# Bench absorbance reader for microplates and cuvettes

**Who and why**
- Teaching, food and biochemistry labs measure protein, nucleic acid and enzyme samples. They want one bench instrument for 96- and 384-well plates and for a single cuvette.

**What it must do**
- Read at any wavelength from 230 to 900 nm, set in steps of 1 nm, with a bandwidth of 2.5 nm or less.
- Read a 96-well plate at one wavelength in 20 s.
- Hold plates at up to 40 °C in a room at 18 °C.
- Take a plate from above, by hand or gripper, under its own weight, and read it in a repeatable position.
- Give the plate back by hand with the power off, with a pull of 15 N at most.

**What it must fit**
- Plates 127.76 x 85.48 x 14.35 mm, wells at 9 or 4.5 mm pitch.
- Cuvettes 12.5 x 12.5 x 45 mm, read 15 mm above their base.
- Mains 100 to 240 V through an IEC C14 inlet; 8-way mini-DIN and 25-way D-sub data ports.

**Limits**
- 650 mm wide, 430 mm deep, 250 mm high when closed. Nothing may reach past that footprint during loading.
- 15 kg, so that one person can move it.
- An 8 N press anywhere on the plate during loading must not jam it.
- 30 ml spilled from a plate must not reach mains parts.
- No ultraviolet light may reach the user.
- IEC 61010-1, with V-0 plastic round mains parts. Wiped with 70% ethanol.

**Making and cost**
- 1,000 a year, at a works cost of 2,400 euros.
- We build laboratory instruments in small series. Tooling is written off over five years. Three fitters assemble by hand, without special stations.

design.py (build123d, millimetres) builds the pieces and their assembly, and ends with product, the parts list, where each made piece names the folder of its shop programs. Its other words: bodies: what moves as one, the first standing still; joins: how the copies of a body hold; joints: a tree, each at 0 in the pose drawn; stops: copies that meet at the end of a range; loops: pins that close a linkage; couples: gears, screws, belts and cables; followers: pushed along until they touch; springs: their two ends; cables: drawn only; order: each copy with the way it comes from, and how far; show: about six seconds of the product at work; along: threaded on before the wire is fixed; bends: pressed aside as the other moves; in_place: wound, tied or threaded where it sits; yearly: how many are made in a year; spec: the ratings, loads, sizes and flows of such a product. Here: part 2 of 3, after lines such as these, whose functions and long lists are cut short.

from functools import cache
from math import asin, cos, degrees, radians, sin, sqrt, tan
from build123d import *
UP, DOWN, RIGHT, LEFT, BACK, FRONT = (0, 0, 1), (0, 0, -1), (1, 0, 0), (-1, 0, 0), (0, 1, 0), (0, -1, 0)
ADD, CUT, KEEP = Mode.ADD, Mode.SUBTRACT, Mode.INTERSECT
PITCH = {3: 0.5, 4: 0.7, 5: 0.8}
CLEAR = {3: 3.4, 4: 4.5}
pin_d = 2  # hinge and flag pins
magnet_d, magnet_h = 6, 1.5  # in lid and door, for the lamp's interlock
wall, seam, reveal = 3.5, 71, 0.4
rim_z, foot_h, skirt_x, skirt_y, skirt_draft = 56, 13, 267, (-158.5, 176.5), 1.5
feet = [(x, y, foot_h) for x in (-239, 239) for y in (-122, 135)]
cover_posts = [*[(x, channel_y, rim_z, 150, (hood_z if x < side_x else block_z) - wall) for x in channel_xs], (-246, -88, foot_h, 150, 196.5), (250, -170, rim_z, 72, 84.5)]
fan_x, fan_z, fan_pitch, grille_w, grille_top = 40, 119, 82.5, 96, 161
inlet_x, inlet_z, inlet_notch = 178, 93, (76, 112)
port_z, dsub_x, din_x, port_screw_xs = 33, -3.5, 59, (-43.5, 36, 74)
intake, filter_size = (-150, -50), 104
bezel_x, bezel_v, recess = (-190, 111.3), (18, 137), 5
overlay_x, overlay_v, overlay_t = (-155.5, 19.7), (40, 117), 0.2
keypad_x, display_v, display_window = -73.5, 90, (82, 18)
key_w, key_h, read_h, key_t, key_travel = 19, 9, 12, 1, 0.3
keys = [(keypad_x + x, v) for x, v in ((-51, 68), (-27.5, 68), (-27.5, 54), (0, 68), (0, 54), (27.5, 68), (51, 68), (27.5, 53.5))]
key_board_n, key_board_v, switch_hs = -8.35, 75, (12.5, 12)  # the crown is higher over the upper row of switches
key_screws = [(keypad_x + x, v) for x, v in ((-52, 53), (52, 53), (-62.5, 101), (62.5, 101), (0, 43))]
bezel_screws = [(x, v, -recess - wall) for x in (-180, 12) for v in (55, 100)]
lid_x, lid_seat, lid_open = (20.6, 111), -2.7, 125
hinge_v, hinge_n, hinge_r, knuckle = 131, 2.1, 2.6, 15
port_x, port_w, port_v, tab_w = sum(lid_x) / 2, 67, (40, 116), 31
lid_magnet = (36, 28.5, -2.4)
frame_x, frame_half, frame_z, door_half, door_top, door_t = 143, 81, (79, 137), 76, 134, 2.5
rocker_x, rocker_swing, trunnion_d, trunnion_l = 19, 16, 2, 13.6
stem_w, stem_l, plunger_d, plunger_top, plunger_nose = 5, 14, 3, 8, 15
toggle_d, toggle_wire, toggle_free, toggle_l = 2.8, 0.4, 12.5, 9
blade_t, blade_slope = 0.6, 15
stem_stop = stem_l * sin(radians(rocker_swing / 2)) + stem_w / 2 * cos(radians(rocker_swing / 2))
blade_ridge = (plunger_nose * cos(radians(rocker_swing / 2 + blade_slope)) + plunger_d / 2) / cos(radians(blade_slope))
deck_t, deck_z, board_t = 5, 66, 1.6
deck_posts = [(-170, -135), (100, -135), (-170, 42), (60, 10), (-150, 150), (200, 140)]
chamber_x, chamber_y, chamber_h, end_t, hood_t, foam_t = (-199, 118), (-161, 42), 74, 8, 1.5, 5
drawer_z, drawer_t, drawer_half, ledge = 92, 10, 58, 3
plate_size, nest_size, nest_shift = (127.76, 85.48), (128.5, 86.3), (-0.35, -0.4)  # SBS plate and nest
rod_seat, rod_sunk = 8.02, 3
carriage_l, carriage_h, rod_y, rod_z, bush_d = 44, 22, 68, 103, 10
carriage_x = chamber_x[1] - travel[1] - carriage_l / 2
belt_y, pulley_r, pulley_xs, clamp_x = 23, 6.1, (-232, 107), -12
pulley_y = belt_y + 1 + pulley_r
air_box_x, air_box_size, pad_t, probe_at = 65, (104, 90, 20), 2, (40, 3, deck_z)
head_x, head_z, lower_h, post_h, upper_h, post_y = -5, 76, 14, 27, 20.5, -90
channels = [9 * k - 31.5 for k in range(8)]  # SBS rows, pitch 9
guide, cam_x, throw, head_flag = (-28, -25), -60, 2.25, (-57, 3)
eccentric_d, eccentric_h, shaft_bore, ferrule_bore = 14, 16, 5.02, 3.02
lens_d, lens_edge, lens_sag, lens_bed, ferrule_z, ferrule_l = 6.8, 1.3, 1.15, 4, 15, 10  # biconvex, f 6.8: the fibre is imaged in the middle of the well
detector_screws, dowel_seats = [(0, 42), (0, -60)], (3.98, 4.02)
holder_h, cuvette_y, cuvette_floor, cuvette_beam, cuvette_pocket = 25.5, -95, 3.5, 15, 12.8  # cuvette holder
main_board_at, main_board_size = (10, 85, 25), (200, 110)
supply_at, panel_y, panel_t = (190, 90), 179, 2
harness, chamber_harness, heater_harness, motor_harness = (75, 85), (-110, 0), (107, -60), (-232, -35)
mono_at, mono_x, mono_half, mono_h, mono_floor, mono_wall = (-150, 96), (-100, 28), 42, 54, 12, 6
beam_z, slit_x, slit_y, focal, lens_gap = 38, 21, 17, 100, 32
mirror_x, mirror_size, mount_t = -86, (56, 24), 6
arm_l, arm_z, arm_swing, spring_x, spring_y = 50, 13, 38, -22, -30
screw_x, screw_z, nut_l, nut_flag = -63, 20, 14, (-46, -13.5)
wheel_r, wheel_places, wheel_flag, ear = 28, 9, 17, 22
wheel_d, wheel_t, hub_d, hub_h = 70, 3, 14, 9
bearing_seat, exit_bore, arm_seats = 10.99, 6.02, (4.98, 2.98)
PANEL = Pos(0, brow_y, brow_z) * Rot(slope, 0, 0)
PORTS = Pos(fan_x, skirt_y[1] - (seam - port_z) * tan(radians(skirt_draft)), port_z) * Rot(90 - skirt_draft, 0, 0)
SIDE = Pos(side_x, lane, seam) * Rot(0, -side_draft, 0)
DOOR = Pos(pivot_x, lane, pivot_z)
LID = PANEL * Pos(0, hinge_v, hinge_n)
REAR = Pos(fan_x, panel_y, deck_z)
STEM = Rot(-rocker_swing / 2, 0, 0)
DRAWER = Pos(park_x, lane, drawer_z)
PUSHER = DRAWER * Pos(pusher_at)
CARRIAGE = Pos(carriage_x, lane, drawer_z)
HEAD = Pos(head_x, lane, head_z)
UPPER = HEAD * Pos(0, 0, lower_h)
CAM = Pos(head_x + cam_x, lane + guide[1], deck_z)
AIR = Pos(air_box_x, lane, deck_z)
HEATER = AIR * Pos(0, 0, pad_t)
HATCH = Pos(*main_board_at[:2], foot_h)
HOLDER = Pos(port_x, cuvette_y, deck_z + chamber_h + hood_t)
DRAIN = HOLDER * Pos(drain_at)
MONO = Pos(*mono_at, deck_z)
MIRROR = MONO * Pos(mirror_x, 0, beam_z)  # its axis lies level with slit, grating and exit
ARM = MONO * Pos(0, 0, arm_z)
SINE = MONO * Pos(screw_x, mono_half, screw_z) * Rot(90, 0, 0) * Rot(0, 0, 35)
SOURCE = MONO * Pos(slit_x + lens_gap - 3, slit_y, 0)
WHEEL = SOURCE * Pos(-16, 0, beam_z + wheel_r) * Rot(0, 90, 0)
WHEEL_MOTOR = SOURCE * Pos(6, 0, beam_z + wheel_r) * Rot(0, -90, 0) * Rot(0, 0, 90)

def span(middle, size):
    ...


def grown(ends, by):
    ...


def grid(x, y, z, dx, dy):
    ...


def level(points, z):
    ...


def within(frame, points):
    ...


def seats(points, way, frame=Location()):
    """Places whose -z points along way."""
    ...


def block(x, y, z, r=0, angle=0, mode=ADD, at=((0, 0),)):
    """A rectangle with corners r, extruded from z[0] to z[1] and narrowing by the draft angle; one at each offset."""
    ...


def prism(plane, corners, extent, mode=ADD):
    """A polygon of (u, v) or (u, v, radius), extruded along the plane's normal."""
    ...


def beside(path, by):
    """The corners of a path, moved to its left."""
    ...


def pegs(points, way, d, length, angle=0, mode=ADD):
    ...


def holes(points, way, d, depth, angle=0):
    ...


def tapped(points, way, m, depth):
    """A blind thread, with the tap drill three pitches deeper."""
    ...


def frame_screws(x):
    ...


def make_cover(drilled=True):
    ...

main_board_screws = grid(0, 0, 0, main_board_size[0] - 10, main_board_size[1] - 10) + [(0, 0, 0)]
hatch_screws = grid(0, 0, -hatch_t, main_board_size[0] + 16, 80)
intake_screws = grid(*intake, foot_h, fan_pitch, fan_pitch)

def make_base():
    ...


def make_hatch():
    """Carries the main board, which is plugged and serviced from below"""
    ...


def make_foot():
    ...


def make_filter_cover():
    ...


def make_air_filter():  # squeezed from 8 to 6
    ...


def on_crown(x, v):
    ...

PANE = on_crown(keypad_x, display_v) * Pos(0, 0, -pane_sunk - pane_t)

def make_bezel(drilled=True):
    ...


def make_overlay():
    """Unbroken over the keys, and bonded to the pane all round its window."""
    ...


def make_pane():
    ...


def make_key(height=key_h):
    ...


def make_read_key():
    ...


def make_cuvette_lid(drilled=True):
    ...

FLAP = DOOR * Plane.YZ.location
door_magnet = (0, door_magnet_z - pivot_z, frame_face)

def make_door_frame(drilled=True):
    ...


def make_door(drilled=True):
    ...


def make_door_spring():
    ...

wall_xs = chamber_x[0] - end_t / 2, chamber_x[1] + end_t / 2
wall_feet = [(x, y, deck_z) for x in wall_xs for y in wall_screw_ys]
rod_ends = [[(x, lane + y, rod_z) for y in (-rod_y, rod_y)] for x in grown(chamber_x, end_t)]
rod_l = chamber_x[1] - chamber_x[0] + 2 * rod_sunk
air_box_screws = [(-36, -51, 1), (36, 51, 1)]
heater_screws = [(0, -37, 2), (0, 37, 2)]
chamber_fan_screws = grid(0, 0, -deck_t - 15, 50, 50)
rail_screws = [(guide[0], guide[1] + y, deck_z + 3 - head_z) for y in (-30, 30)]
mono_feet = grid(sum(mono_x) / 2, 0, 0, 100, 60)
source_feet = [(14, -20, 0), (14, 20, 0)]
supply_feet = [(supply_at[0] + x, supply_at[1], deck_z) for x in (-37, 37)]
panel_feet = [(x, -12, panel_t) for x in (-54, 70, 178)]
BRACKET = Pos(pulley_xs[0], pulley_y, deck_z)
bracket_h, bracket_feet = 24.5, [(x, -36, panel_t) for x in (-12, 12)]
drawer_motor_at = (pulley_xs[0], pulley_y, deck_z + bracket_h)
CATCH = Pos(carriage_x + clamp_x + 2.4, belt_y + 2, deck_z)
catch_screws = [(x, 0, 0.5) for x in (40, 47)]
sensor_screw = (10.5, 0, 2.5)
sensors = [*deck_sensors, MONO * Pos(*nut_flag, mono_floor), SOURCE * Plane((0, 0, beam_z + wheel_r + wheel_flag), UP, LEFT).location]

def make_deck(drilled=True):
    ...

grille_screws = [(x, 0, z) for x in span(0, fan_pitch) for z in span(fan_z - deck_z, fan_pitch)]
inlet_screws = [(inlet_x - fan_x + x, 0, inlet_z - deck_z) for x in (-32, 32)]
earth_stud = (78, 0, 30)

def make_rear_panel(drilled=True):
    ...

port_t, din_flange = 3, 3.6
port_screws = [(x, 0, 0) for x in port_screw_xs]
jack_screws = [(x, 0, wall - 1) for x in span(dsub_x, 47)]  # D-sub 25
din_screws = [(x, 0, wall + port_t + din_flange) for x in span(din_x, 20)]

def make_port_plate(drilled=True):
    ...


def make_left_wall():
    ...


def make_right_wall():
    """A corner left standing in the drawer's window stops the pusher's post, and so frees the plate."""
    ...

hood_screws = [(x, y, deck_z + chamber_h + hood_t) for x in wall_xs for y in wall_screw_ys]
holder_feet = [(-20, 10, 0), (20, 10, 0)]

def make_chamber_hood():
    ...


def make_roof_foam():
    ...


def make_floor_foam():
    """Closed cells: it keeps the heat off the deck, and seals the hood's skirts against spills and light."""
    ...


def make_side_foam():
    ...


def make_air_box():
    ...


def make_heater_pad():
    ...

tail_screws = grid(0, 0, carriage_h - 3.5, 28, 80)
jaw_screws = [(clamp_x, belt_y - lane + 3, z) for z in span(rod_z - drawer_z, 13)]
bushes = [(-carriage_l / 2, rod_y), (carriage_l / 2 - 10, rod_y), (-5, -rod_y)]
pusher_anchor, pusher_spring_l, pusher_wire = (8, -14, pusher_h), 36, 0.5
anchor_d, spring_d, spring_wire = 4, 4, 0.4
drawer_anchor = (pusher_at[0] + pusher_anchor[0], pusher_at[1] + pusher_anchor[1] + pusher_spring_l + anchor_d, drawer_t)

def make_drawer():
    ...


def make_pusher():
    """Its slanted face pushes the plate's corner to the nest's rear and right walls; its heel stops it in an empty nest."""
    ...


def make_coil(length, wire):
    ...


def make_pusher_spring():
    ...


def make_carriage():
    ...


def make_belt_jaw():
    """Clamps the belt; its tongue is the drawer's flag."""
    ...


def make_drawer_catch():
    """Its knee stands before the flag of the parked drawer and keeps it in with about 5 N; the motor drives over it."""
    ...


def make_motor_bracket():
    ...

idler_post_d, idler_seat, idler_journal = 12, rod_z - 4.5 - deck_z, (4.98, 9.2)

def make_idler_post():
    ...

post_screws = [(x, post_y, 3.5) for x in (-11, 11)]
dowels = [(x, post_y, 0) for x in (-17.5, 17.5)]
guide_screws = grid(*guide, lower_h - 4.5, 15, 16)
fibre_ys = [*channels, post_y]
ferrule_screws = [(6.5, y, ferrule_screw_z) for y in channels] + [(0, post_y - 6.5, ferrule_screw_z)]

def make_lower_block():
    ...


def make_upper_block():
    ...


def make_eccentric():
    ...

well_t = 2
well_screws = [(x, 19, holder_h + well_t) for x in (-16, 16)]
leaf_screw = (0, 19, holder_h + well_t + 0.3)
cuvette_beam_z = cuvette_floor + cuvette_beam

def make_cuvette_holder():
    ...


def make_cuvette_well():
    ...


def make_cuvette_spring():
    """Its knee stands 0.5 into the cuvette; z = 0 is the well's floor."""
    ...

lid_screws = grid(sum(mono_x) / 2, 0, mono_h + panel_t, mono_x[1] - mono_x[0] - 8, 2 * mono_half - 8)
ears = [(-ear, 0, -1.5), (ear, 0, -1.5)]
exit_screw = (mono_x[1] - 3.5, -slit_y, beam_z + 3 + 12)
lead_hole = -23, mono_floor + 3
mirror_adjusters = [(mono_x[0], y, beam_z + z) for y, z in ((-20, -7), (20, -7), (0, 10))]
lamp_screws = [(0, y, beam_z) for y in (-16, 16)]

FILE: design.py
def make_mono_housing():
    with BuildPart() as part:
        block(mono_x, (-mono_half, mono_half), (0, mono_h), 2)
        block((mono_x[0] + mono_wall, mono_x[1] - 2 * mono_wall), span(0, 2 * (mono_half - mono_wall)), (mono_h, mono_floor), 6.5, mode=CUT)
        holes([(0, 0, 0)], UP, 9.5, mono_floor)
        holes([(0, 0, mono_floor)], DOWN, bearing_seat, 10)
        holes([(mono_x[1], *lead_hole)], LEFT, 2.2, 2 * mono_wall)  # the home sensor's lead fills it
        holes([(spring_x, spring_y, 0), (nut_flag[0] + sensor_screw[0], nut_flag[1], 0)], UP, 3, mono_floor)
        tapped(level(lid_screws, mono_h), DOWN, 3, 7)
        tapped(mono_feet, UP, 4, 8.2)
        holes([(mono_x[1], slit_y, beam_z)], LEFT, 12.75, mono_x[1] - slit_x)
        holes([(mono_x[1], slit_y, beam_z)], LEFT, 5, 2 * mono_wall)
        holes([(mono_x[1], -slit_y, beam_z)], LEFT, exit_bore, 2 * mono_wall)
        holes([(*exit_screw[:2], mono_h)], DOWN, 3, mono_h - beam_z)
        holes(mirror_adjusters, RIGHT, 3, mono_wall)
        holes([(mono_x[0], 0, beam_z)], RIGHT, CLEAR[4], mono_wall)
        holes([(screw_x, mono_half, screw_z)], FRONT, 16.25, 2)
        holes([(screw_x, mono_half, screw_z)], FRONT, 6, mono_wall)
        tapped(within(MONO.inverse() * SINE, level(ears, 0)), FRONT, 3, mono_wall)
    return part.part


def make_mono_lid():
    with BuildPart() as part:
        block(mono_x, (-mono_half, mono_half), (0, panel_t), 2)
        holes(level([*lid_screws, exit_screw], 0), UP, CLEAR[3], panel_t)
    return part.part


def make_mirror_mount():
    """The mirror stands on its ledge. One screw pulls it onto three set screws, which tilt and focus it from outside."""
    w, h = mirror_size
    with BuildPart() as part:
        block((-mount_t, 0), span(0, w), span(0, h))
        block((-mount_t, 5), span(0, w), (-h / 2 - 4, -h / 2))
        holes([(0, 0, 0)], LEFT, 4, mount_t)
    return part.part


def make_sine_arm():
    """Carries the grating with its face on the axis."""
    with BuildPart() as part:
        prism(Plane.XY, [(11, -10), (11, 10), (-5, 10), (-arm_l - 4, 4, 3), (-arm_l - 4, -4, 3), (-5, -10)], (0, 6))
        block((-5, 11), (-10, 10), (6, beam_z - arm_z - 10))
        block((6, 11), (-10, 10), (6, beam_z - arm_z + 10))
        holes([(0, 0, 0)], UP, arm_seats[0], beam_z - arm_z - 10)
        holes([(-arm_l, 0, 0)], UP, arm_seats[1], 6)
        holes([(spring_x, 0, 0)], UP, 3, 6)
    return part.part


NUT = MONO * Pos(screw_x, -1.5, screw_z)


def make_sine_nut():
    """Slides on the housing's floor, which keeps it from turning; its wing pushes the arm's pin."""
    floor = mono_floor - screw_z + 0.1
    with BuildPart() as part:
        prism(Plane.XZ, [(-8, floor), (7, floor), (7, 2, 3.2), (29, 2), (29, 7), (-8, 7)], (0, nut_l + 1))
        holes([(0, 0, 0)], FRONT, 5, nut_l + 1)
        holes([(nut_flag[0] - screw_x, nut_flag[1] + 1.5, 7)], DOWN, pin_d, 5)
    return part.part


def make_source_block():
    axis, thick = beam_z + wheel_r, 27
    with BuildPart() as part:
        block((0, 6), (-27, 27), (0, axis + 35))
        block((0, thick), (-27, 27), (0, beam_z + 8))
        holes([(0, 0, beam_z)], RIGHT, 12.75, 5.5)
        holes([(0, 0, beam_z)], RIGHT, 9, thick - 2)
        holes([(0, 0, beam_z)], RIGHT, 2, thick)  # source aperture
        holes([(0, 0, axis)], RIGHT, 16.25, 6)
        holes([(0, -ear, axis), (0, ear, axis), (0, 0, axis + wheel_flag + sensor_screw[0])], RIGHT, 3, 6)
        holes(lamp_screws, RIGHT, CLEAR[3], thick)
        tapped(source_feet, UP, 4, 9)
    return part.part


wheel_windows = [(wheel_r * cos(radians(360 / wheel_places * k)), wheel_r * sin(radians(360 / wheel_places * k)), wheel_t) for k in range(wheel_places - 1)]


def make_filter_wheel():
    """Six glasses, two open places and a dark one."""
    with BuildPart() as part:
        pegs([(0, 0, 0)], UP, wheel_d, wheel_t)
        pegs([(0, 0, wheel_t)], UP, hub_d, hub_h)
        holes([(0, 0, 0)], UP, shaft_bore, wheel_t + hub_h)
        holes(wheel_windows, DOWN, 8, wheel_t)
        holes(wheel_windows[:6], DOWN, 10.05, 2)
        holes([(-wheel_flag, 0, 0)], UP, pin_d, wheel_t)
        holes([(hub_d / 2, 0, 8)], LEFT, 3, hub_d / 2)
    return part.part


arm_spring_l = -spring_y - anchor_d


def make_arm_spring():
    return make_coil(arm_spring_l, spring_wire)


# ---- circuit boards
KEY_BOARD = PANEL * Pos(keypad_x, key_board_v, key_board_n - board_t)
key_board_size, display_pins_x = (136, 74), -54
key_board_holes = [(x - keypad_x, v - key_board_v, 0) for x, v in key_screws]
detector_board_size = (-15, 15), (post_y - 7, 47)
key_plug, detector_plug = (0, 32.5), (0, -49)
# headers on the main board
plugs = {"supply": (88, 20), "heater": (88, -4), "rear fan": (88, -20), "intake fan": (-88, -24), "chamber fan": (78, -46), "thermistor": (66, -46),
         "drawer motor": (-66, -46), "head motor": (-44, -46), "grating motor": (-22, -46), "wheel motor": (0, -46), "detector": (22, -46), "keys": (38, -46),
         "lamp": (-88, 4), "lid": (-88, 17), "door": (-88, 28), "cuvette": (52, -46), "serial": (72, 46), "printer": (26, 44), **{f"sensor {k + 1}": (-78 + 14 * k, 46) for k in range(5)}}


def board(x, y, screws):
    with BuildPart() as part:
        block(x, y, (0, board_t), 2)
        holes(level(screws, 0), UP, 3.2, board_t)
    return part.part


def make_main_board():
    return board(span(0, main_board_size[0]), span(0, main_board_size[1]), main_board_screws)


def make_key_board():
    return board(span(0, key_board_size[0]), span(0, key_board_size[1]), key_board_holes)


def make_detector_board():
    return board(*detector_board_size, detector_screws)


# ---- bought parts
def make_round(*steps, bore=0):
    """Steps (diameter, from, to) along z."""
    with BuildPart() as part:
        for d, low, high in steps:
            pegs([(0, 0, low)], UP, d, high - low)
        if bore:
            holes([(0, 0, -100)], UP, bore, 200)
    return part.part


@cache
def make_screw(name):
    kind, size = name.rsplit(" ", 1)
    d, length = map(float, size.lstrip("M").split("x"))
    if kind == "ISO4026":
        return make_round((d, -length, 0))
    head_d, head_h = {"ISO4762": {3: (5.5, 3), 4: (7, 4)}, "ISO7045": {3: (5.6, 2.4), 4: (8, 3.1)}, "TAPPING": {2.9: (5.5, 2.4), 4.2: (8, 3.5)}, "fan screw": {5: (6.5, 1.2)}}[kind][d]
    with BuildPart() as part:
        add(make_round((d, -length, 0), (head_d, 0, head_h)))
        fillet(part.edges().sort_by(Axis.Z)[-1], head_h * (0.1 if kind == "ISO4762" else 0.45))
        with BuildSketch(Plane.XY.offset(head_h)):
            if kind == "ISO4762":
                RegularPolygon(0.48 * d, 6)
            else:
                Rectangle(0.55 * head_d, 0.8)
                Rectangle(0.8, 0.55 * head_d)
        extrude(amount=-0.55 * head_h, mode=CUT)
    return part.part


def make_hex(across, z, bore, shank=None):
    with BuildPart() as part:
        with BuildSketch(Plane.XY.offset(z[0])):
            RegularPolygon(across / 2, 6, major_radius=False)
        extrude(amount=z[1] - z[0])
        holes([(0, 0, z[1])], DOWN, bore, z[1] - z[0] - (1 if shank else 0))
        if shank:
            pegs([(0, 0, 0)], DOWN, *shank)
    return part.part


def make_anchor(height):
    return make_round((3, -5, 0), (5.5, 0, height - 5.2), (anchor_d, height - 5.2, height - 0.8), (5.5, height - 0.8, height))


def lens_rest(bore):
    """How far a well lens's rim stands off the shoulder when its face lies on the edge of a bore."""
    r = (lens_d ** 2 / 4 + lens_sag ** 2) / (2 * lens_sag)
    return lens_sag - r + sqrt(r ** 2 - bore ** 2 / 4)


def make_lens(d, edge, sag, back=0):
    with BuildPart() as part:
        with BuildSketch(Plane.XZ):
            with BuildLine():
                Line((d / 2, edge), (d / 2, 0))
                Line((0, -back), (0, edge + sag))
                TangentArc((0, edge + sag), (d / 2, edge), tangent=(1, 0))
                TangentArc((0, -back), (d / 2, 0), tangent=(1, 0)) if back else Line((0, 0), (d / 2, 0))
            make_face()
        revolve(axis=Axis.Z)
    return part.part


def make_square_motor():  # NEMA 17
    with BuildPart() as part:
        block(span(0, 42), span(0, 42), (0, -24), 4)
        pegs([(0, 0, 0)], UP, 22, 2)
        holes([(0, 0, 2)], DOWN, 5.1, 14)
        holes(grid(0, 0, 0, 31, 31), DOWN, 3, 4.5)
    return part.part


def make_round_motor():
    with BuildPart() as part:
        add(make_round((36, -20, 0), (16, 0, 1.5)))
        block(span(0, 2 * ear + 8), (-4, 4), (0, -1.5), 3.9)
        holes(ears, UP, 3.2, 1.5)
        holes([(0, 0, 1.5)], DOWN, 5.1, 13.5)
    return part.part


def make_motor_shaft():
    with BuildPart() as part:
        pegs([(0, 0, -12)], UP, 5, 34)
        block((2, 3), (-3, 3), (3, 22), mode=CUT)
    return part.part


def make_fan(size, depth, pitch, hole):
    with BuildPart() as part:
        block(span(0, size), span(0, size), (0, depth), 4)
        holes([(0, 0, 0)], UP, size - 4, depth)
        holes(grid(0, 0, 0, pitch, pitch), UP, hole, depth)
        pegs([(0, 0, 0)], UP, 0.38 * size, depth)
        block(span(0, size - 2), (-1.5, 1.5), (0, 2))
        with Locations((0, 0, depth / 2 + 1)), PolarLocations(0.31 * size, 7):
            Box(0.3 * size, 0.22 * size, 1, rotation=(35, 0, 0))
    return part.part


def make_pulley():  # GT2, 20 teeth
    with BuildPart() as part:
        add(make_round((16, -11, -3.5), (2 * pulley_r, -3.5, 3.5), (16, 3.5, 5), bore=5))
        holes([(8, 0, -7.5)], LEFT, 3, 8)
    return part.part


def make_belt():
    with BuildPart() as part:
        with BuildSketch():
            SlotCenterToCenter(pulley_xs[1] - pulley_xs[0], 2 * pulley_r + 2)
            SlotCenterToCenter(pulley_xs[1] - pulley_xs[0], 2 * pulley_r, mode=CUT)
        extrude(amount=3, both=True)
    return part.part


def make_guide_rod():
    length = rod_l
    with BuildPart() as part:
        pegs([(0, 0, 0)], UP, 7.98, length)
        holes([(0, 0, 0)], UP, 4, 10)
        holes([(0, 0, length)], DOWN, 4, 10)
    return part.part


def make_guide_rail():  # MGN9
    with BuildPart() as part:
        block((-4.5, 4.5), span(0, 75), (0, 6.5))
        block((-1, 1), span(0, 75), (3.5, 5), mode=CUT, at=[(-4.5, 0), (4.5, 0)])
        places = [(0, y, 6.5) for y in (-30, -10, 10, 30)]
        holes(places, DOWN, 3.5, 6.5)
        holes(places, DOWN, 6, 3.5)
    return part.part


def make_guide_block():  # MGN9H
    with BuildPart() as part:
        block((-10, 10), span(0, 40), (2, 10))
        block(span(0, 9.04), span(0, 40), (2, 6.55), mode=CUT)
        block((-0.97, 0.97), span(0, 40), (3.52, 4.98), at=[(-4.5, 0), (4.5, 0)])
        holes(grid(0, 0, 10, 15, 16), DOWN, 3, 3)
    return part.part


def make_sensor():
    with BuildPart() as part:
        block((-6.7, 14), (-3, 3), (0, sensor_screw[2]))
        block((-2.1, 2.1), (-3, 3), (0, 9.5), at=[(-4.6, 0), (4.6, 0)])
        holes([sensor_screw], DOWN, 3.2, 3)
    return part.part


def make_heater():
    with BuildPart() as part:
        block((-28, 28), (-30, 30), (0, 13))
        block((-1, 1), (-26, 26), (0, 13), mode=CUT, at=[(4 * k, 0) for k in range(-6, 7)])
        block((-5, 5), (-5.5, 5.5), (0, 2), at=[(0, -35.5), (0, 35.5)])
        holes(heater_screws, DOWN, 3.4, 2)
    return part.part


def make_box(x, y, z, threads=(), way=UP):
    with BuildPart() as part:
        block(x, y, z)
        if threads:
            holes(threads, way, 3, 6)
    return part.part


def make_lamp():
    with BuildPart() as part:
        add(make_box((0, 98), (-22, 22), (-18, 18), level(lamp_screws, 0), RIGHT))
        holes([(0, 0, 0)], RIGHT, 14, 1)
    return part.part


blade_path = [(y, -blade_ridge - abs(y) * tan(radians(blade_slope))) for y in (stem_stop, 0, -stem_stop)]


def make_inlet():  # IEC C14, with a drawer for two fuses and a rocker
    with BuildPart() as part:
        block(span(0, 72), span(0, 31), (0, 2.5), 3)
        block(span(0, 53), span(0, 27), (0, -26))
        prism(Plane.XY, [(-25, -8), (-0.5, -8), (-0.5, 3), (-5.5, 8), (-20, 8), (-25, 3)], (-14, 2.5), CUT)
        block((-1, 1), (-2, 2), (-14, -2), at=[(-19.75, -2), (-5.75, -2)])
        block((-1, 1), (-2, 2), (-14, 0), at=[(-12.75, 2)])
        block((2, 11), (-12, 12), (2.5, 4), 1)
        block(span(rocker_x, 12), (-10, 10), (2.5, -6), mode=CUT)
        # the blade lies on the floor of a well, whose walls stop the rocker's stem
        prism(Plane.YZ, [(stem_stop, 0), blade_path[0], *beside(blade_path, blade_t), blade_path[-1], (-stem_stop, 0)], span(rocker_x, stem_w + 1), CUT)
        holes([(rocker_x - trunnion_l / 2 - 0.1, 0, 0)], RIGHT, trunnion_d + 0.1, trunnion_l + 0.2)
        holes([(-32, 0, 0), (32, 0, 0)], UP, 3.4, 2.5)
    return part.part


def make_rocker():
    with BuildPart() as part:
        prism(Plane.YZ, [(-8.5, -2), (8.5, -2), (8.5, 3), (0, 3), (-8.5, 5.5)], (-5.95, 5.95))
        pegs([(-trunnion_l / 2, 0, 0)], RIGHT, trunnion_d, trunnion_l)
        with Locations(STEM):  # the stem guides spring and plunger
            Box(stem_w, stem_w, stem_l, align=(Align.CENTER, Align.CENTER, Align.MAX))
        holes(within(STEM, [(0, 0, -stem_l)]), Plane(STEM).z_dir, plunger_d + 0.1, stem_l - plunger_top + toggle_l)
    return part.part


def make_rocker_plunger():
    with BuildPart() as part:
        pegs([(0, 0, -plunger_top)], DOWN, plunger_d, plunger_nose - plunger_top)
        with Locations((0, 0, -plunger_nose)):
            Sphere(plunger_d / 2)
    return part.part


def make_contact_blade():
    with BuildPart() as part:
        prism(Plane.YZ, blade_path + beside(blade_path, blade_t)[::-1], span(0, stem_w + 1))
    return part.part


def make_dsub():  # 25 ways, female
    with BuildPart() as part:
        block(span(0, 53), span(0, 12.5), (0, 1), 1)
        block(span(0, 39), span(0, 10.5), (0, -9), 1)
        prism(Plane.XY, [(-19.7, -4, 2), (19.7, -4, 2), (18.3, 4, 2), (-18.3, 4, 2)], (1, 7))
        holes([(2.77 * (k - 12) / 2, 1.42 if k % 2 else -1.42, 7) for k in range(25)], DOWN, 1.2, 5)
        holes([(-23.5, 0, 0), (23.5, 0, 0)], UP, 3.1, 1)
    return part.part


def make_din():  # mini-DIN, 8 ways
    with BuildPart() as part:
        add(make_round((12, -5.5, 8)))
        block(span(0, 26), (-4, 4), (0, din_flange), 3)
        holes([(0, 0, -5.5)], UP, 9.6, 6)
        pegs([(0, 0, -5)], UP, 8.2, 6)
        holes([*[(x, y, -5) for x in (-2.4, 0, 2.4) for y in (0, 2)], (-1.3, -2, -5), (1.3, -2, -5)], UP, 1, 4)
        holes([(-10, 0, 0), (10, 0, 0)], UP, 3.2, din_flange)
    return part.part


def make_switch():
    with BuildPart() as part:
        block((-3, 3), (-3, 3), (0, 3.5))
        holes([(0, 0, 3.5)], DOWN, 3.55, 1.5 + key_travel)
    return part.part


def make_display():  # 2 x 20 characters: board 116 x 37 on a 2 x 8 header and a spacer, frame 97 x 26
    with BuildPart() as part:
        block(span(0, 5), span(0, 20.3), (0, 2.5), at=[(display_pins_x, 0), (-display_pins_x, 0)])
        block(span(0, 116), span(0, 37), (2.5, 4.1))
        block(span(0, 97), span(0, 26), (4.1, 8.9))
    return part.part


def make_barb():
    with BuildPart() as part:
        add([make_hex(7, (0, 3), 2.5), make_round((5, -4, 0), (4.6, 3, 10), bore=2.5)])
    return part.part


def make_mirror():
    with BuildPart() as part:
        block((0, 9), *[span(0, size) for size in mirror_size])
        with Locations((7 + 2 * focal, 0, 0)):
            Sphere(2 * focal, mode=CUT)
    return part.part


def make_ring_lug():
    with BuildPart() as part:
        add(make_round((8, 0, 0.8)))
        block((0, 14), (-2, 2), (0, 0.8))
        holes([(0, 0, 0)], UP, 4.3, 0.8)
    return part.part


def make_microplate():  # SBS plate, 96 wells
    with BuildPart() as part:
        block(span(0, plate_size[0]), span(0, plate_size[1]), (0, 6.1), 3)
        block(span(0, 124), span(0, 82), (6.1, 14.35), 2)
        block(span(0, 124), span(0, 82), (0, 2.5), 2, mode=CUT)
        holes([(9 * k - 49.5, y, 14.35) for k in range(12) for y in channels], DOWN, 6.8, 10.9)
    return part.part


def make_cuvette():
    with BuildPart() as part:
        block(span(0, 12.5), span(0, 12.5), (0, 45))
        block((-5, 5), (-5, 5), (1.5, 45), mode=CUT)
    return part.part


# ---- where the repeated parts sit
FAN = REAR * Pos(0, -panel_t, fan_z - deck_z) * Rot(90, 0, 0)
INLET = Plane((inlet_x, panel_y, inlet_z), LEFT, BACK).location
ROCKER = INLET * Pos(rocker_x, 0, 0)
STUD = REAR * Pos(earth_stud) * Rot(90, 0, 0)
LUGS = [STUD * Pos(0, 0, panel_t + 4.5 * k) * Rot(0, 0, 90 * k) for k in range(2)]  # the inlet's earth lies first, under a nut of its own
DRAWER_MOTOR = Pos(drawer_motor_at)
HEAD_MOTOR = CAM * Pos(0, 0, -deck_t)
IDLER = Pos(pulley_xs[1], pulley_y, deck_z)
LAMP = SOURCE * Pos(27, 0, beam_z)
SWITCHES = [PANEL * Pos(x, v, key_board_n) for x, v in keys]
KEYS = [PANEL * on_crown(x, v) * Pos(0, 0, overlay_t) for x, v in keys]
key_rows = [[k for k, (_, v) in enumerate(keys) if (v > 60) == upper] for upper in (True, False)]
REEDS = [PANEL * Pos(lid_magnet[0], 22.5, -recess - wall), FLAP * Pos(door_magnet) * Pos(0, 0, -2)]
PUSHER_SPRING = PUSHER * Pos(pusher_anchor) * Pos(0, anchor_d / 2, 4.1)
TO_RIGHT, TO_BACK = Rot(0, 90, 0), Rot(-90, 0, 0)
bearings = [MONO * Pos(0, 0, mono_floor - z) for z in (10, 5)]

FIXINGS = {
    "Foot screw": ("TAPPING 4.2x16", seats(level(feet, foot_h - 4), UP)),
    "Cover screw": ("ISO7045 M4x10", seats([(x, y, joint - 3) for x, y, _, joint, _ in cover_posts], UP)),
    "Deck screw": ("ISO7045 M4x8", seats(level(deck_posts, deck_z - deck_t - 3), UP)),
    "Main board screw": ("TAPPING 2.9x9.5", seats(level(main_board_screws, board_t), DOWN, Pos(main_board_at))),
    "Hatch screw": ("TAPPING 2.9x9.5", seats(hatch_screws, UP, HATCH)),
    "Intake fan screw": ("fan screw 5x10", seats(intake_screws, UP)),
    "Port screw": ("ISO7045 M3x8", seats(port_screws, UP, PORTS)),
    "DIN screw": ("ISO7045 M3x6", seats(din_screws, DOWN, PORTS)),
    "Grille screw": ("fan screw 5x10", seats(grille_screws, FRONT, REAR)),
    "Inlet screw": ("ISO7045 M3x8", seats(within(Pos(0, 2.5, 0), inlet_screws), FRONT, REAR)),
    "Rear panel screw": ("ISO7045 M4x8", seats(panel_feet, DOWN, REAR)),
    "Supply screw": ("ISO4762 M3x10", seats(level(supply_feet, deck_z - deck_t), UP)),
    "Head motor screw": ("ISO4762 M3x8", seats(grid(0, 0, 0, 31, 31), DOWN, CAM)),
    "Drawer motor screw": ("ISO7045 M3x6", seats(grid(0, 0, bracket_h + panel_t, 31, 31), DOWN, BRACKET)),
    "Bracket screw": ("ISO7045 M4x8", seats(bracket_feet, DOWN, BRACKET)),
    "Chamber fan screw": ("ISO4762 M3x18", seats(chamber_fan_screws, UP, AIR)),
    "Heater screw": ("ISO7045 M3x8", seats(heater_screws, DOWN, HEATER)),
    "Air box screw": ("ISO7045 M3x6", seats(air_box_screws, DOWN, AIR)),
    "Sensor screw": ("ISO7045 M3x6", [s * Pos(sensor_screw) for s in sensors]),
    "Rail screw": ("ISO4762 M3x8", seats(rail_screws, DOWN, HEAD)),
    "Guide screw": ("ISO4762 M3x12", seats(guide_screws, DOWN, HEAD)),
    "Post screw": ("ISO4762 M3x16", seats(post_screws, UP, HEAD)),
    "Detector screw": ("ISO7045 M3x6", seats(level(detector_screws, -board_t), UP, HEAD)),
    "Ferrule screw": ("ISO4026 M3x5", seats(ferrule_screws[:8], LEFT, UPPER) + seats(ferrule_screws[8:], BACK, UPPER)),
    "Eccentric screw": ("ISO4026 M3x6", seats([(8, 0, 6)], LEFT, CAM)),
    "Pulley screw": ("ISO4026 M3x5", seats([(pulley_xs[0] + 7, pulley_y, rod_z + 7.5)], LEFT)),
    "Wall screw": ("ISO4762 M4x12", seats(level(wall_feet, deck_z - deck_t), UP)),
    "Rod screw": ("ISO4762 M4x12", seats(rod_ends[0], RIGHT) + seats(rod_ends[1], LEFT)),
    "Tail screw": ("ISO4762 M3x16", seats(tail_screws, DOWN, CARRIAGE)),
    "Catch screw": ("ISO7045 M3x6", seats(catch_screws, DOWN, CATCH)),
    "Jaw screw": ("ISO7045 M3x8", seats(jaw_screws, FRONT, CARRIAGE)),
    "Idler post screw": ("ISO4762 M4x12", seats([(0, 0, -deck_t - 0.8)], UP, IDLER)),
    "Idler screw": ("ISO7045 M3x6", seats([(0, 0, idler_seat + idler_journal[1] + 0.5)], DOWN, IDLER)),
    "Hood screw": ("ISO7045 M3x8", seats(hood_screws, DOWN)),
    "Holder screw": ("ISO7045 M3x8", seats(level(holder_feet, -hood_t), UP, HOLDER)),
    "Well screw": ("ISO7045 M3x8", seats([*well_screws, leaf_screw], DOWN, HOLDER)),
    "Collimator screw": ("ISO4026 M3x3", seats([(-20, 0, cuvette_beam_z + 6.5)], DOWN, HOLDER)),
    "Housing screw": ("ISO4762 M4x12", seats(level(mono_feet, -deck_t), UP, MONO)),
    "Housing lid screw": ("ISO7045 M3x8", seats(lid_screws, DOWN, MONO)),
    "Mirror screw": ("ISO4762 M4x12", seats([(mono_x[0], 0, beam_z)], RIGHT, MONO)),
    "Mirror adjuster": ("ISO4026 M3x8", seats(mirror_adjusters, RIGHT, MONO)),
    "Exit screw": ("ISO4026 M3x12", seats([exit_screw], DOWN, MONO)),
    "Grating motor screw": ("ISO7045 M3x6", seats(ears, UP, SINE)),
    "Source screw": ("ISO4762 M4x12", seats(level(source_feet, -deck_t), UP, SOURCE)),
    "Lamp screw": ("ISO4762 M3x30", seats(lamp_screws, RIGHT, SOURCE)),
    "Wheel motor screw": ("ISO7045 M3x6", seats(ears, UP, WHEEL_MOTOR)),
    "Wheel screw": ("ISO4026 M3x5", seats([(7, 0, 8)], LEFT, WHEEL)),
    "Key board screw": ("TAPPING 2.9x9.5", seats(key_board_holes, UP, KEY_BOARD)),
    "Bezel screw": ("TAPPING 2.9x9.5", seats(bezel_screws, UP, PANEL)),
    "Frame screw": ("TAPPING 2.9x9.5", seats(frame_screws(-wall), RIGHT, SIDE)),
}


def screws(name):
    size, places = FIXINGS[name]
    return [place * make_screw(size) for place in places]


def put(places, part):
    return [place * part for place in places]


if __name__ == "__main__":
    key, fan, shaft, spindle = make_key(), make_fan(92, 25, fan_pitch, 4.3), make_motor_shaft(), make_round((pin_d, 0, 24))
    square_motor, round_motor, lens = make_square_motor(), make_round_motor(), make_lens(lens_d, lens_edge, lens_sag, lens_sag)
    assembly = Compound(children=[
        Location() * make_base(),  # Base-1
        Location() * make_cover(),  # Cover-1
        *put(map(Pos, feet), make_foot()),  # Foot
        *put([Pos(x, y, joint + 8) for x, y, _, joint, _ in cover_posts], make_round((5, -8, 0), bore=4)),  # Insert
        Pos(*intake, foot_h) * make_filter_cover(),  # Filter cover-1
        Pos(*intake, foot_h - 7) * make_air_filter(),  # Air filter-1
        *put([Pos(*intake, foot_h + wall), FAN], fan),  # Fan
        PANEL * make_bezel(),  # Bezel-1
        PANEL * make_overlay(),  # Overlay-1
        PANEL * PANE * make_pane(),  # Display pane-1
        *put(KEYS[:3], key),  # Amber key
        *put(KEYS[3:7], key),  # White key
        KEYS[7] * make_read_key(),  # Read key-1
        *put([SWITCHES[k] for k in key_rows[0]], make_switch()),  # Key switch
        *put([SWITCHES[k] for k in key_rows[0]], make_round((3.5, 2, switch_hs[0]))),  # Key switch plunger
        *put([SWITCHES[k] for k in key_rows[1]], make_switch()),  # Low key switch
        *put([SWITCHES[k] for k in key_rows[1]], make_round((3.5, 2, switch_hs[1]))),  # Low key switch plunger
        KEY_BOARD * make_key_board(),  # Key board-1
        PANEL * Pos(keypad_x, display_v, key_board_n) * make_display(),  # Display-1
        PANEL * make_cuvette_lid(),  # Cuvette lid-1
        *put([LID * Pos(x, 0, 0) * TO_RIGHT for x in span(port_x - 12, 2 * (lid_x[1] - port_x - knuckle))], spindle),  # Lid pin
        *put([PANEL * Pos(lid_magnet), FLAP * Pos(door_magnet)], make_round((magnet_d, 0, magnet_h))),  # Magnet
        *put(REEDS, make_box(span(0, 13), span(0, 4), (0, -3))),  # Reed switch
        FLAP * make_door_frame(),  # Door frame-1
        FLAP * make_door(),  # Door-1
        *put([DOOR * Pos(0, -frame_half + 0.5, 0) * TO_BACK], make_round((pin_d, 0, 30))),  # Long door pin
        *put([DOOR * Pos(0, frame_half - 24.5, 0) * TO_BACK], spindle),  # Short door pin
        DOOR * Plane((0, 1 - door_half, 0), LEFT, BACK).location * make_door_spring(),  # Door spring-1
        HATCH * make_hatch(),  # Board hatch-1
        Pos(main_board_at) * make_main_board(),  # Main board-1
        PORTS * Pos(0, 0, wall) * make_port_plate(),  # Port plate-1
        PORTS * Pos(dsub_x, 0, wall) * Rot(0, 180, 0) * make_dsub(),  # Printer port-1
        *put(seats(jack_screws, UP, PORTS), make_hex(4.75, (0, 5), 2.8, (3, 5))),  # Jack screw
        PORTS * Pos(din_x, 0, wall + port_t) * make_din(),  # Serial port-1
        Pos(0, 0, deck_z - deck_t) * make_deck(),  # Deck-1
        *put([Pos(*p, deck_z) for p in (harness, chamber_harness)], make_round((23.6, -deck_t - 2, -deck_t), (22, -deck_t, 0), (28, 0, 2), bore=17)),  # Grommet
        *put([Pos(*p, deck_z) for p in (heater_harness, motor_harness)], make_round((13.6, -deck_t - 2, -deck_t), (12, -deck_t, 0), (16, 0, 2), bore=8)),  # Small grommet
        REAR * make_rear_panel(),  # Rear panel-1
        INLET * make_inlet(),  # Mains inlet-1
        ROCKER * make_rocker(),  # Mains rocker-1
        ROCKER * STEM * Pos(0, 0, -plunger_top) * make_round((toggle_d, 0, toggle_l), bore=toggle_d - 2 * toggle_wire),  # Rocker spring-1
        ROCKER * STEM * make_rocker_plunger(),  # Rocker plunger-1
        ROCKER * make_contact_blade(),  # Contact blade-1
        *put(seats(inlet_screws, BACK, REAR * Pos(0, -panel_t, 0)), make_hex(5.5, (0, 2.4), 3)),  # Inlet nut
        STUD * make_round((4, 0, 12)),  # Earth stud-1
        *put(LUGS, make_ring_lug()),  # Earth lug
        *put([lug * Pos(0, 0, 0.8) for lug in LUGS], make_round((8, 0, 0.5), bore=4.3)),  # Lock washer
        *put([lug * Pos(0, 0, 1.3) for lug in LUGS], make_hex(7, (0, 3.2), 4)),  # Earth nut
        Pos(*supply_at, deck_z) * make_box(span(0, 129), span(0, 30), (0, 97), [(-37, 0, 0), (37, 0, 0)]),  # Power supply-1
        Pos(wall_xs[0], 0, deck_z) * make_left_wall(),  # Left wall-1
        Pos(wall_xs[1], 0, deck_z) * make_right_wall(),  # Right wall-1
        Pos(0, 0, deck_z + chamber_h) * make_chamber_hood(),  # Chamber hood-1
        Pos(0, 0, deck_z + chamber_h + hood_t) * make_roof_foam(),  # Roof foam-1
        *put([Pos(0, y, deck_z + chamber_h / 2) * Rot(turn, 0, 0) for y, turn in zip(grown(chamber_y, hood_t + 0.2), (90, -90))], make_side_foam()),  # Side foam

        Pos(0, 0, deck_z) * make_floor_foam(),  # Floor foam-1
        AIR * make_air_box(),  # Air box-1
        AIR * make_heater_pad(),  # Heater pad-1
        HEATER * make_heater(),  # Heater-1
        AIR * make_box((10, 30), (34, 42), (air_box_size[2] - 5, air_box_size[2] - 1)),  # Thermal cutout-1
        Pos(probe_at) * make_round((3, -5, 0), (7, 0, 6), (3, 6, drawer_z - deck_z - 2)),  # Thermistor-1
        AIR * Pos(0, 0, -deck_t - 15) * make_fan(60, 15, 50, 3.4),  # Chamber fan-1
        *put([Pos(chamber_x[0] - rod_sunk, y, z) * TO_RIGHT for _, y, z in rod_ends[0]], make_guide_rod()),  # Guide rod
        CARRIAGE * make_carriage(),  # Carriage-1
        *put([CARRIAGE * Pos(x, y, rod_z - drawer_z) * TO_RIGHT for x, y in bushes], make_round((bush_d + 0.03, 0, 10), bore=8.04)),  # Bush
        DRAWER * make_drawer(),  # Drawer-1
        PUSHER * make_pusher(),  # Pusher-1
        PUSHER * make_round((3, -4, 0), (4, 0, 6), (7, 6, 7.8)),  # Pusher screw-1
        *put([PUSHER * Pos(pusher_anchor), DRAWER * Pos(drawer_anchor)], make_anchor(7)),  # Pusher anchor
        PUSHER_SPRING * TO_BACK * make_pusher_spring(),  # Pusher spring-1
        DRAWER * Pos(0, 0, ledge) * make_microplate(),  # Microplate-1
        Pos(carriage_x + clamp_x, belt_y + 3, rod_z) * Rot(90, 0, 0) * make_belt_jaw(),  # Belt jaw-1
        CATCH * make_drawer_catch(),  # Drawer catch-1
        Pos(sum(pulley_xs) / 2, pulley_y, rod_z) * make_belt(),  # Belt-1
        BRACKET * make_motor_bracket(),  # Motor bracket-1
        DRAWER_MOTOR * square_motor,  # Drawer motor-1
        DRAWER_MOTOR * shaft,  # Drawer motor shaft-1
        Pos(pulley_xs[0], pulley_y, rod_z) * Rot(180, 0, 0) * make_pulley(),  # Pulley-1
        IDLER * make_idler_post(),  # Idler post-1
        IDLER * Pos(0, 0, idler_seat) * make_round((16, 0, 1), (2 * pulley_r, 1, 8), (16, 8, 9), bore=5.03),  # Idler-1
        IDLER * Pos(0, 0, idler_seat + idler_journal[1]) * make_round((7, 0, 0.5), bore=3.2),  # Idler washer-1
        IDLER * Pos(0, 0, -deck_t - 0.8) * make_round((9, 0, 0.8), bore=4.3),  # Post washer-1
        *put(sensors, make_sensor()),  # Home sensor
        *put([HEAD * Pos(*head_flag, -5), MONO * Pos(*nut_flag, screw_z - 5), WHEEL * Pos(-wheel_flag, 0, 0)], make_round((pin_d, 0, 12))),  # Flag pin
        HEAD * Pos(*guide, deck_z - head_z) * make_guide_rail(),  # Guide rail-1
        HEAD * Pos(*guide, deck_z - head_z) * make_guide_block(),  # Guide block-1
        HEAD_MOTOR * square_motor,  # Head motor-1
        HEAD_MOTOR * shaft,  # Head motor shaft-1
        CAM * Pos(throw, 0, 2) * make_eccentric(),  # Eccentric-1
        HEAD * make_lower_block(),  # Lower lens block-1
        *put([UPPER * Pos(p) for p in level(dowels, -10)], make_round((4, 0, 16))),  # Dowel
        UPPER * make_upper_block(),  # Upper lens block-1
        *put([HEAD * Pos(0, y, lower_h - lens_bed + lens_rest(5)) for y in fibre_ys] + seats([(0, y, post_h + lens_bed - lens_rest(ferrule_bore)) for y in fibre_ys], UP, UPPER), lens),  # Lens
        *put([UPPER * Pos(0, y, post_h + ferrule_z) for y in fibre_ys], make_round((3, 0, ferrule_l))),  # Fibre ferrule
        HEAD * Pos(0, 0, -board_t) * make_detector_board(),  # Detector board-1
        HOLDER * make_cuvette_holder(),  # Cuvette holder-1
        HOLDER * Pos(0, 0, holder_h) * make_cuvette_well(),  # Cuvette well-1
        HOLDER * Pos(0, 0, holder_h + well_t) * make_cuvette_spring(),  # Cuvette spring-1
        HOLDER * Pos(-32, 0, cuvette_beam_z) * TO_RIGHT * make_round((7, 0, 20)),  # Collimator-1
        HOLDER * Pos(12, 0, cuvette_beam_z) * TO_RIGHT * make_round((8.2, 0, 5.5), (9.1, 5.5, 6), (3, 6, 18)),
        DRAIN * Rot(90, 0, 0) * make_barb(),  # Drain barb-1
        HOLDER * Pos(0, -0.14, cuvette_floor) * make_cuvette(),  # Cuvette-1
        MONO * make_mono_housing(),  # Monochromator housing-1
        MONO * Pos(0, 0, mono_h) * make_mono_lid(),  # Monochromator lid-1
        MIRROR * make_mirror_mount(),  # Mirror mount-1
        MIRROR * make_mirror(),  # Concave mirror-1
        MONO * Pos(slit_x, slit_y, beam_z) * TO_RIGHT * make_round((12.7, 0, 2), bore=0.2),  # Entrance slit-1
        MONO * Pos(slit_x, -slit_y, beam_z) * TO_RIGHT * make_round((6, 0, mono_x[1] - slit_x), (8, mono_x[1] - slit_x, 32)),  # Exit ferrule-1
        *put(bearings, make_round((11, 0, 5), bore=6.9)),  # Bearing outer ring
        *put(bearings, make_round((6.9, 0, 5), bore=5)),  # Bearing inner ring
        MONO * Pos(0, 0, 2) * make_round((5, 0, 24)),  # Grating shaft-1
        ARM * make_sine_arm(),  # Sine arm-1
        MONO * make_box((0, 6), (-10, 10), span(beam_z, 20)),  # Grating-1
        ARM * Pos(-arm_l, 0, 0) * make_round((3, 0, 14)),  # Arm pin-1
        ARM * Pos(spring_x, 0, 6) * make_anchor(7),  # Arm anchor-1
        MONO * Pos(spring_x, spring_y, mono_floor) * make_anchor(14),  # Floor anchor-1
        MONO * Pos(spring_x, spring_y + anchor_d / 2, arm_z + 10) * TO_BACK * make_arm_spring(),  # Arm spring-1
        NUT * make_sine_nut(),  # Sine nut-1
        SINE * round_motor,  # Grating motor-1
        SINE * make_round((5, -12, 62)),  # Lead screw-1
        SOURCE * make_source_block(),  # Source block-1
        SOURCE * Pos(5.5, 0, beam_z) * Rot(0, -90, 0) * make_lens(12.7, 1.8, 3.6),  # Source lens-1
        LAMP * make_lamp(),  # Flash lamp-1
        WHEEL_MOTOR * round_motor,  # Wheel motor-1
        WHEEL_MOTOR * Rot(0, 0, 90) * shaft,  # Wheel motor shaft-1
        WHEEL * make_filter_wheel(),  # Filter wheel-1
        *put([WHEEL * Pos(p) for p in wheel_windows[:6]], make_round((10, -2, 0))),  # Filter glass
        *screws("Foot screw"),  # Foot screw
        *screws("Cover screw"),  # Cover screw
        *screws("Deck screw"),  # Deck screw
        *screws("Main board screw"),  # Main board screw
        *screws("Hatch screw"),  # Hatch screw
        *screws("Intake fan screw"),  # Intake fan screw
        *screws("Port screw"),  # Port screw
        *screws("DIN screw"),  # DIN screw
        *screws("Grille screw"),  # Grille screw
        *screws("Inlet screw"),  # Inlet screw
        *screws("Rear panel screw"),  # Rear panel screw
        *screws("Supply screw"),  # Supply screw
        *screws("Head motor screw"),  # Head motor screw
        *screws("Drawer motor screw"),  # Drawer motor screw
        *screws("Bracket screw"),  # Bracket screw
        *screws("Chamber fan screw"),  # Chamber fan screw
        *screws("Heater screw"),  # Heater screw
        *screws("Air box screw"),  # Air box screw
        *screws("Sensor screw"),  # Sensor screw
        *screws("Rail screw"),  # Rail screw
        *screws("Guide screw"),  # Guide screw
        *screws("Post screw"),  # Post screw
        *screws("Detector screw"),  # Detector screw
        *screws("Ferrule screw"),  # Ferrule screw
        *screws("Eccentric screw"),  # Eccentric screw
        *screws("Pulley screw"),  # Pulley screw
        *screws("Wall screw"),  # Wall screw
        *screws("Rod screw"),  # Rod screw
        *screws("Tail screw"),  # Tail screw
        *screws("Catch screw"),  # Catch screw
        *screws("Jaw screw"),  # Jaw screw
        *screws("Idler post screw"),  # Idler post screw
        *screws("Idler screw"),  # Idler screw
        *screws("Hood screw"),  # Hood screw
        *screws("Holder screw"),  # Holder screw
        *screws("Well screw"),  # Well screw
        *screws("Collimator screw"),  # Collimator screw
        *screws("Housing screw"),  # Housing screw
        *screws("Housing lid screw"),  # Housing lid screw
        *screws("Mirror screw"),  # Mirror screw
        *screws("Mirror adjuster"),  # Mirror adjuster
        *screws("Exit screw"),  # Exit screw
        *screws("Grating motor screw"),  # Grating motor screw
        *screws("Source screw"),  # Source screw
        *screws("Lamp screw"),  # Lamp screw
        *screws("Wheel motor screw"),  # Wheel motor screw
        *screws("Wheel screw"),  # Wheel screw
        *screws("Key board screw"),  # Key board screw
        *screws("Bezel screw"),  # Bezel screw
        *screws("Frame screw"),  # Frame screw
    ])


# ---- the product
def each(name, numbers=None):
    """The copies of a piece: all of a fixing, the first so many, or those listed."""
    numbers = numbers or (len(FIXINGS[name][1]) if name in FIXINGS else 1)
    return [f"{name}-{k}" for k in (range(1, numbers + 1) if isinstance(numbers, int) else numbers)]


def ones(*names):
    return [copy for name in names for copy in each(name)]


def at(frame, *point):
    return within(frame, [point or (0, 0, 0)])[0]


def step(copies, way=UP, far=120, **more):
    return {"put": ones(*copies.split(", ")) if isinstance(copies, str) else copies, "from": tuple(way), "travel": far, **more}


def drive(name, numbers=None, far=35):
    copies = each(name, numbers)
    return step(copies, Plane(FIXINGS[name][1][int(copies[0].rpartition("-")[2]) - 1]).z_dir, far)


def group(name, first, steps, way=UP, far=150):
    return [{"group": name, "steps": [{"put": ones(*first.split(", "))}, *steps]}, step(["@" + name], way, far)]


def made(folder, material, finish, **more):
    return {"folder": folder, "material": material, "finish": finish, **more}


def bought(name, finish, material, grams, threads=(), **more):
    return {"bought": name, "finish": finish, "material": material, "grams": grams, **({"threads": list(threads)} if threads else {}), **more}


def thread(point, way, length, d=3, male=False, pitch=None):
    return {"male": male, "d": d, "pitch": pitch or PITCH[d], "from": point, "to": tuple(Vector(point) + Vector(way) * length)}


def joint(name, kind, moves, point, axis, on="frame", **more):
    return {"name": name, "type": kind, "on": on, "moves": moves, "at": point, "axis": tuple(axis), **more}


def cable(d, finish, *stops):
    return {"d": d, "finish": finish, "through": [[s[2] if len(s) > 2 else "frame", s[0], tuple(s[1])] for s in stops]}


def lead(plug, hole, *stops, d=2.5):
    """A sheathed lead from a part, through a hole in the deck, to its header on the main board."""
    x, y, z = at(Pos(main_board_at), *plugs[plug], board_t)
    down = [((*hole, deck_z + 4), DOWN), ((*hole, deck_z - 9), DOWN)] if hole else []
    last = Vector((stops + tuple(down))[-1][0])
    heading = (Vector(x, y, last.Z) - last).normalized()
    run = [(tuple(Vector(p.X, p.Y, 48)), heading) for p in (last + heading * 10, Vector(x, y) - heading * 10)]
    return cable(d, "black rubber", *stops, *down, *run, ((x, y, z + 8), DOWN), ((x, y, z), DOWN))


def fibre(*stops):
    return cable(1.6, "orange plastic", (at(MONO, slit_x + 32, -slit_y, beam_z), RIGHT), ((-45, 70, 135), (0.3, -0.4, 1)), ((-25, 30, 170), FRONT), *stops)


ivory, black, anodised, steel = "#e3e2d2 plastic", "#1d1e20 plastic", "black anodised aluminium", "stainless steel"
case, bar, sheet, leaf = "PC-ABS V0", "aluminium 6061-T6", "aluminium 5052-H32", "stainless spring steel 301"
normal = Plane(PANEL).z_dir
key_copies = each("Amber key", 3) + each("White key", 4) + each("Read key")
switch_copies = dict(zip(sum(key_rows, []), each("Key switch", 5) + each("Low key switch", 3)))
plungers = {k: name.replace("-", " plunger-") for k, name in switch_copies.items()}
square_threads = [thread(p, DOWN, 4.5) for p in grid(0, 0, 0, 31, 31)]
nut_travel = arm_l * sin(radians(arm_swing))
supply_face = supply_at[0] - 64.5
ferrule_top, fibre_r = post_h + ferrule_z + ferrule_l, 33
inlet_unit = f"IEC C14 inlet with two T4A fuses and rocker switch, 250 V, 5 N (toggle 1.4 N/mm, free length {toggle_free})"
over_deck = [((20, 62, deck_z + 10), RIGHT)]

product = {
    "name": "Absorbance microplate reader",
    "yearly": 1000,
    "pieces": {
        "Base": made("base", case, ivory), "Cover": made("cover", case, ivory), "Bezel": made("bezel", case, ivory),
        "Cuvette lid": made("cuvette_lid", case, "#e6e5da plastic"), "Cuvette well": made("cuvette_well", "ABS", black),
        "Door frame": made("door_frame", "ABS", black), "Door": made("door", "ABS", "#34342f plastic"),
        "Filter cover": made("filter_cover", "ABS", black), "Foot": made("foot", "rubber EPDM", "#b4b4ac rubber"),
        "Amber key": made("key", "rubber NBR", "#e8c060 rubber"), "White key": made("key", "rubber NBR", "#f0e6e0 rubber"), "Read key": made("read_key", "rubber NBR", "#f0e6e0 rubber"),
        "Display pane": made("pane", "PET", "clear"), "Board hatch": made("hatch", case, ivory), "Heater pad": made("heater_pad", "phenolic laminate", "#7a4a2a plastic"),
        "Overlay": made("overlay", "PET", "#3d85ad plastic", flexible=True), "Air filter": made("air_filter", "foam", "dark grey foam"),
        "Roof foam": made("roof_foam", "foam", "dark grey foam"), "Side foam": made("side_foam", "foam", "dark grey foam"), "Floor foam": made("floor_foam", "foam", "dark grey foam"),
        "Deck": made("deck", bar, "aluminium"), "Rear panel": made("rear_panel", sheet, "aluminium"), "Port plate": made("port_plate", sheet, "aluminium"),
        "Chamber hood": made("chamber_hood", sheet, anodised), "Air box": made("air_box", sheet, anodised),
        "Belt jaw": made("belt_jaw", sheet, "aluminium"), "Motor bracket": made("motor_bracket", sheet, "aluminium"), "Monochromator lid": made("mono_lid", sheet, anodised),
        "Pusher": made("pusher", "acetal (POM)", black), "Pusher spring": made("pusher_spring", "stainless steel 304", steel), "Cuvette spring": made("cuvette_spring", leaf, steel, flexible=True),
        "Drawer catch": made("drawer_catch", leaf, steel, flexible=True), "Door spring": made("door_spring", leaf, steel, flexible=True), "Arm spring": made("arm_spring", "stainless steel 304", steel),
        "Left wall": made("left_wall", bar, anodised), "Right wall": made("right_wall", bar, anodised),
        "Drawer": made("drawer", bar, anodised), "Carriage": made("carriage", bar, anodised), "Idler post": made("idler_post", "brass C360", "brass"),
        "Lower lens block": made("lower_block", bar, anodised), "Upper lens block": made("upper_block", bar, anodised),
        "Eccentric": made("eccentric", "brass C360", "brass"), "Cuvette holder": made("cuvette_holder", bar, anodised),
        "Monochromator housing": made("mono_housing", bar, anodised), "Sine arm": made("sine_arm", bar, anodised), "Mirror mount": made("mirror_mount", bar, anodised),
        "Sine nut": made("sine_nut", "acetal (POM)", black), "Source block": made("source_block", bar, anodised), "Filter wheel": made("filter_wheel", bar, anodised),
        "Main board": made("main_board", "FR4", "green"), "Key board": made("key_board", "FR4", "green"), "Detector board": made("detector_board", "FR4", "green"),
        **{name: {"bought": size} for name, (size, _) in FIXINGS.items()},
        **{name: bought("fan screw 5x10", "blackened steel", "steel", 1.5, [thread((0, 0, 0), DOWN, 10, 5, True, -1.6)]) for name in ("Intake fan screw", "Grille screw")},
        "Insert": {"bought": "INSERT M4x8"}, "Earth stud": {"bought": "STUD M4x12"}, "Earth nut": {"bought": "ISO4032 M4"}, "Inlet nut": {"bought": "ISO4032 M3"},
        "Lock washer": bought("serrated lock washer DIN 6798 A 4.3", steel, steel, 0.14),
        "Idler washer": {"bought": "ISO7089 M3"}, "Post washer": {"bought": "ISO7089 M4"},
        **{name: bought(f"grooved pin ISO 8741, {pin_d} x {length}", steel, steel, length / 40) for name, length in (("Lid pin", 24), ("Flag pin", 12))},
        "Short door pin": {"bought": "ISO2338 2x24"}, "Long door pin": {"bought": "ISO2338 2x30"}, "Dowel": {"bought": "ISO2338 4x16"},
        "Magnet": {"bought": "MAGNET 6x1.5"}, "Reed switch": bought("reed switch 13 x 4 x 3 with lead, normally open", black, "epoxy", 1),
        "Pusher screw": bought("shoulder screw 4 x 6, M3", steel, steel, 1.3, [thread((0, 0, 0), DOWN, 4, male=True)]),
        "Drain barb": bought("hose barb M5 for a 4 mm hose", "white plastic", "PP", 0.3, [thread((0, 0, 0), DOWN, 4, 5, True)]),
        "Arm pin": {"bought": "ISO2338 3x14"}, "Grating shaft": {"bought": "ISO2338 5x24"},
        "Bearing outer ring": {"bought": "BEARING 685"}, "Bearing inner ring": {"bought": "BEARING 685"},
        **{name: bought("spring anchor M3 x 7", steel, steel, 1, [thread((0, 0, 0), DOWN, 5, male=True)]) for name in ("Arm anchor", "Pusher anchor")},
        "Floor anchor": bought("spring anchor M3 x 14", steel, steel, 2, [thread((0, 0, 0), DOWN, 5, male=True)]),
        "Jack screw": bought("D-sub jack screw M3", "nickel", "brass", 1, [thread((0, 0, 0), DOWN, 5, male=True)]),
        "Fan": bought("fan 92 x 25, 24 V 2 W", black, "PBT", 95), "Chamber fan": bought("fan 60 x 15, 24 V 1.5 W", black, "PBT", 35),
        **{name + part: bought(f"tact switch 6 x 6 x {height}, 1.6 N", black, "PA6", grams)
           for name, height in zip(("Key switch", "Low key switch"), switch_hs) for part, grams in (("", 0.3), (" plunger", 0.1))},
        "Display": bought("LCD module, 2 x 20 characters, 5 V 0.3 W", "#6e7a4a plastic", "glass", 30),
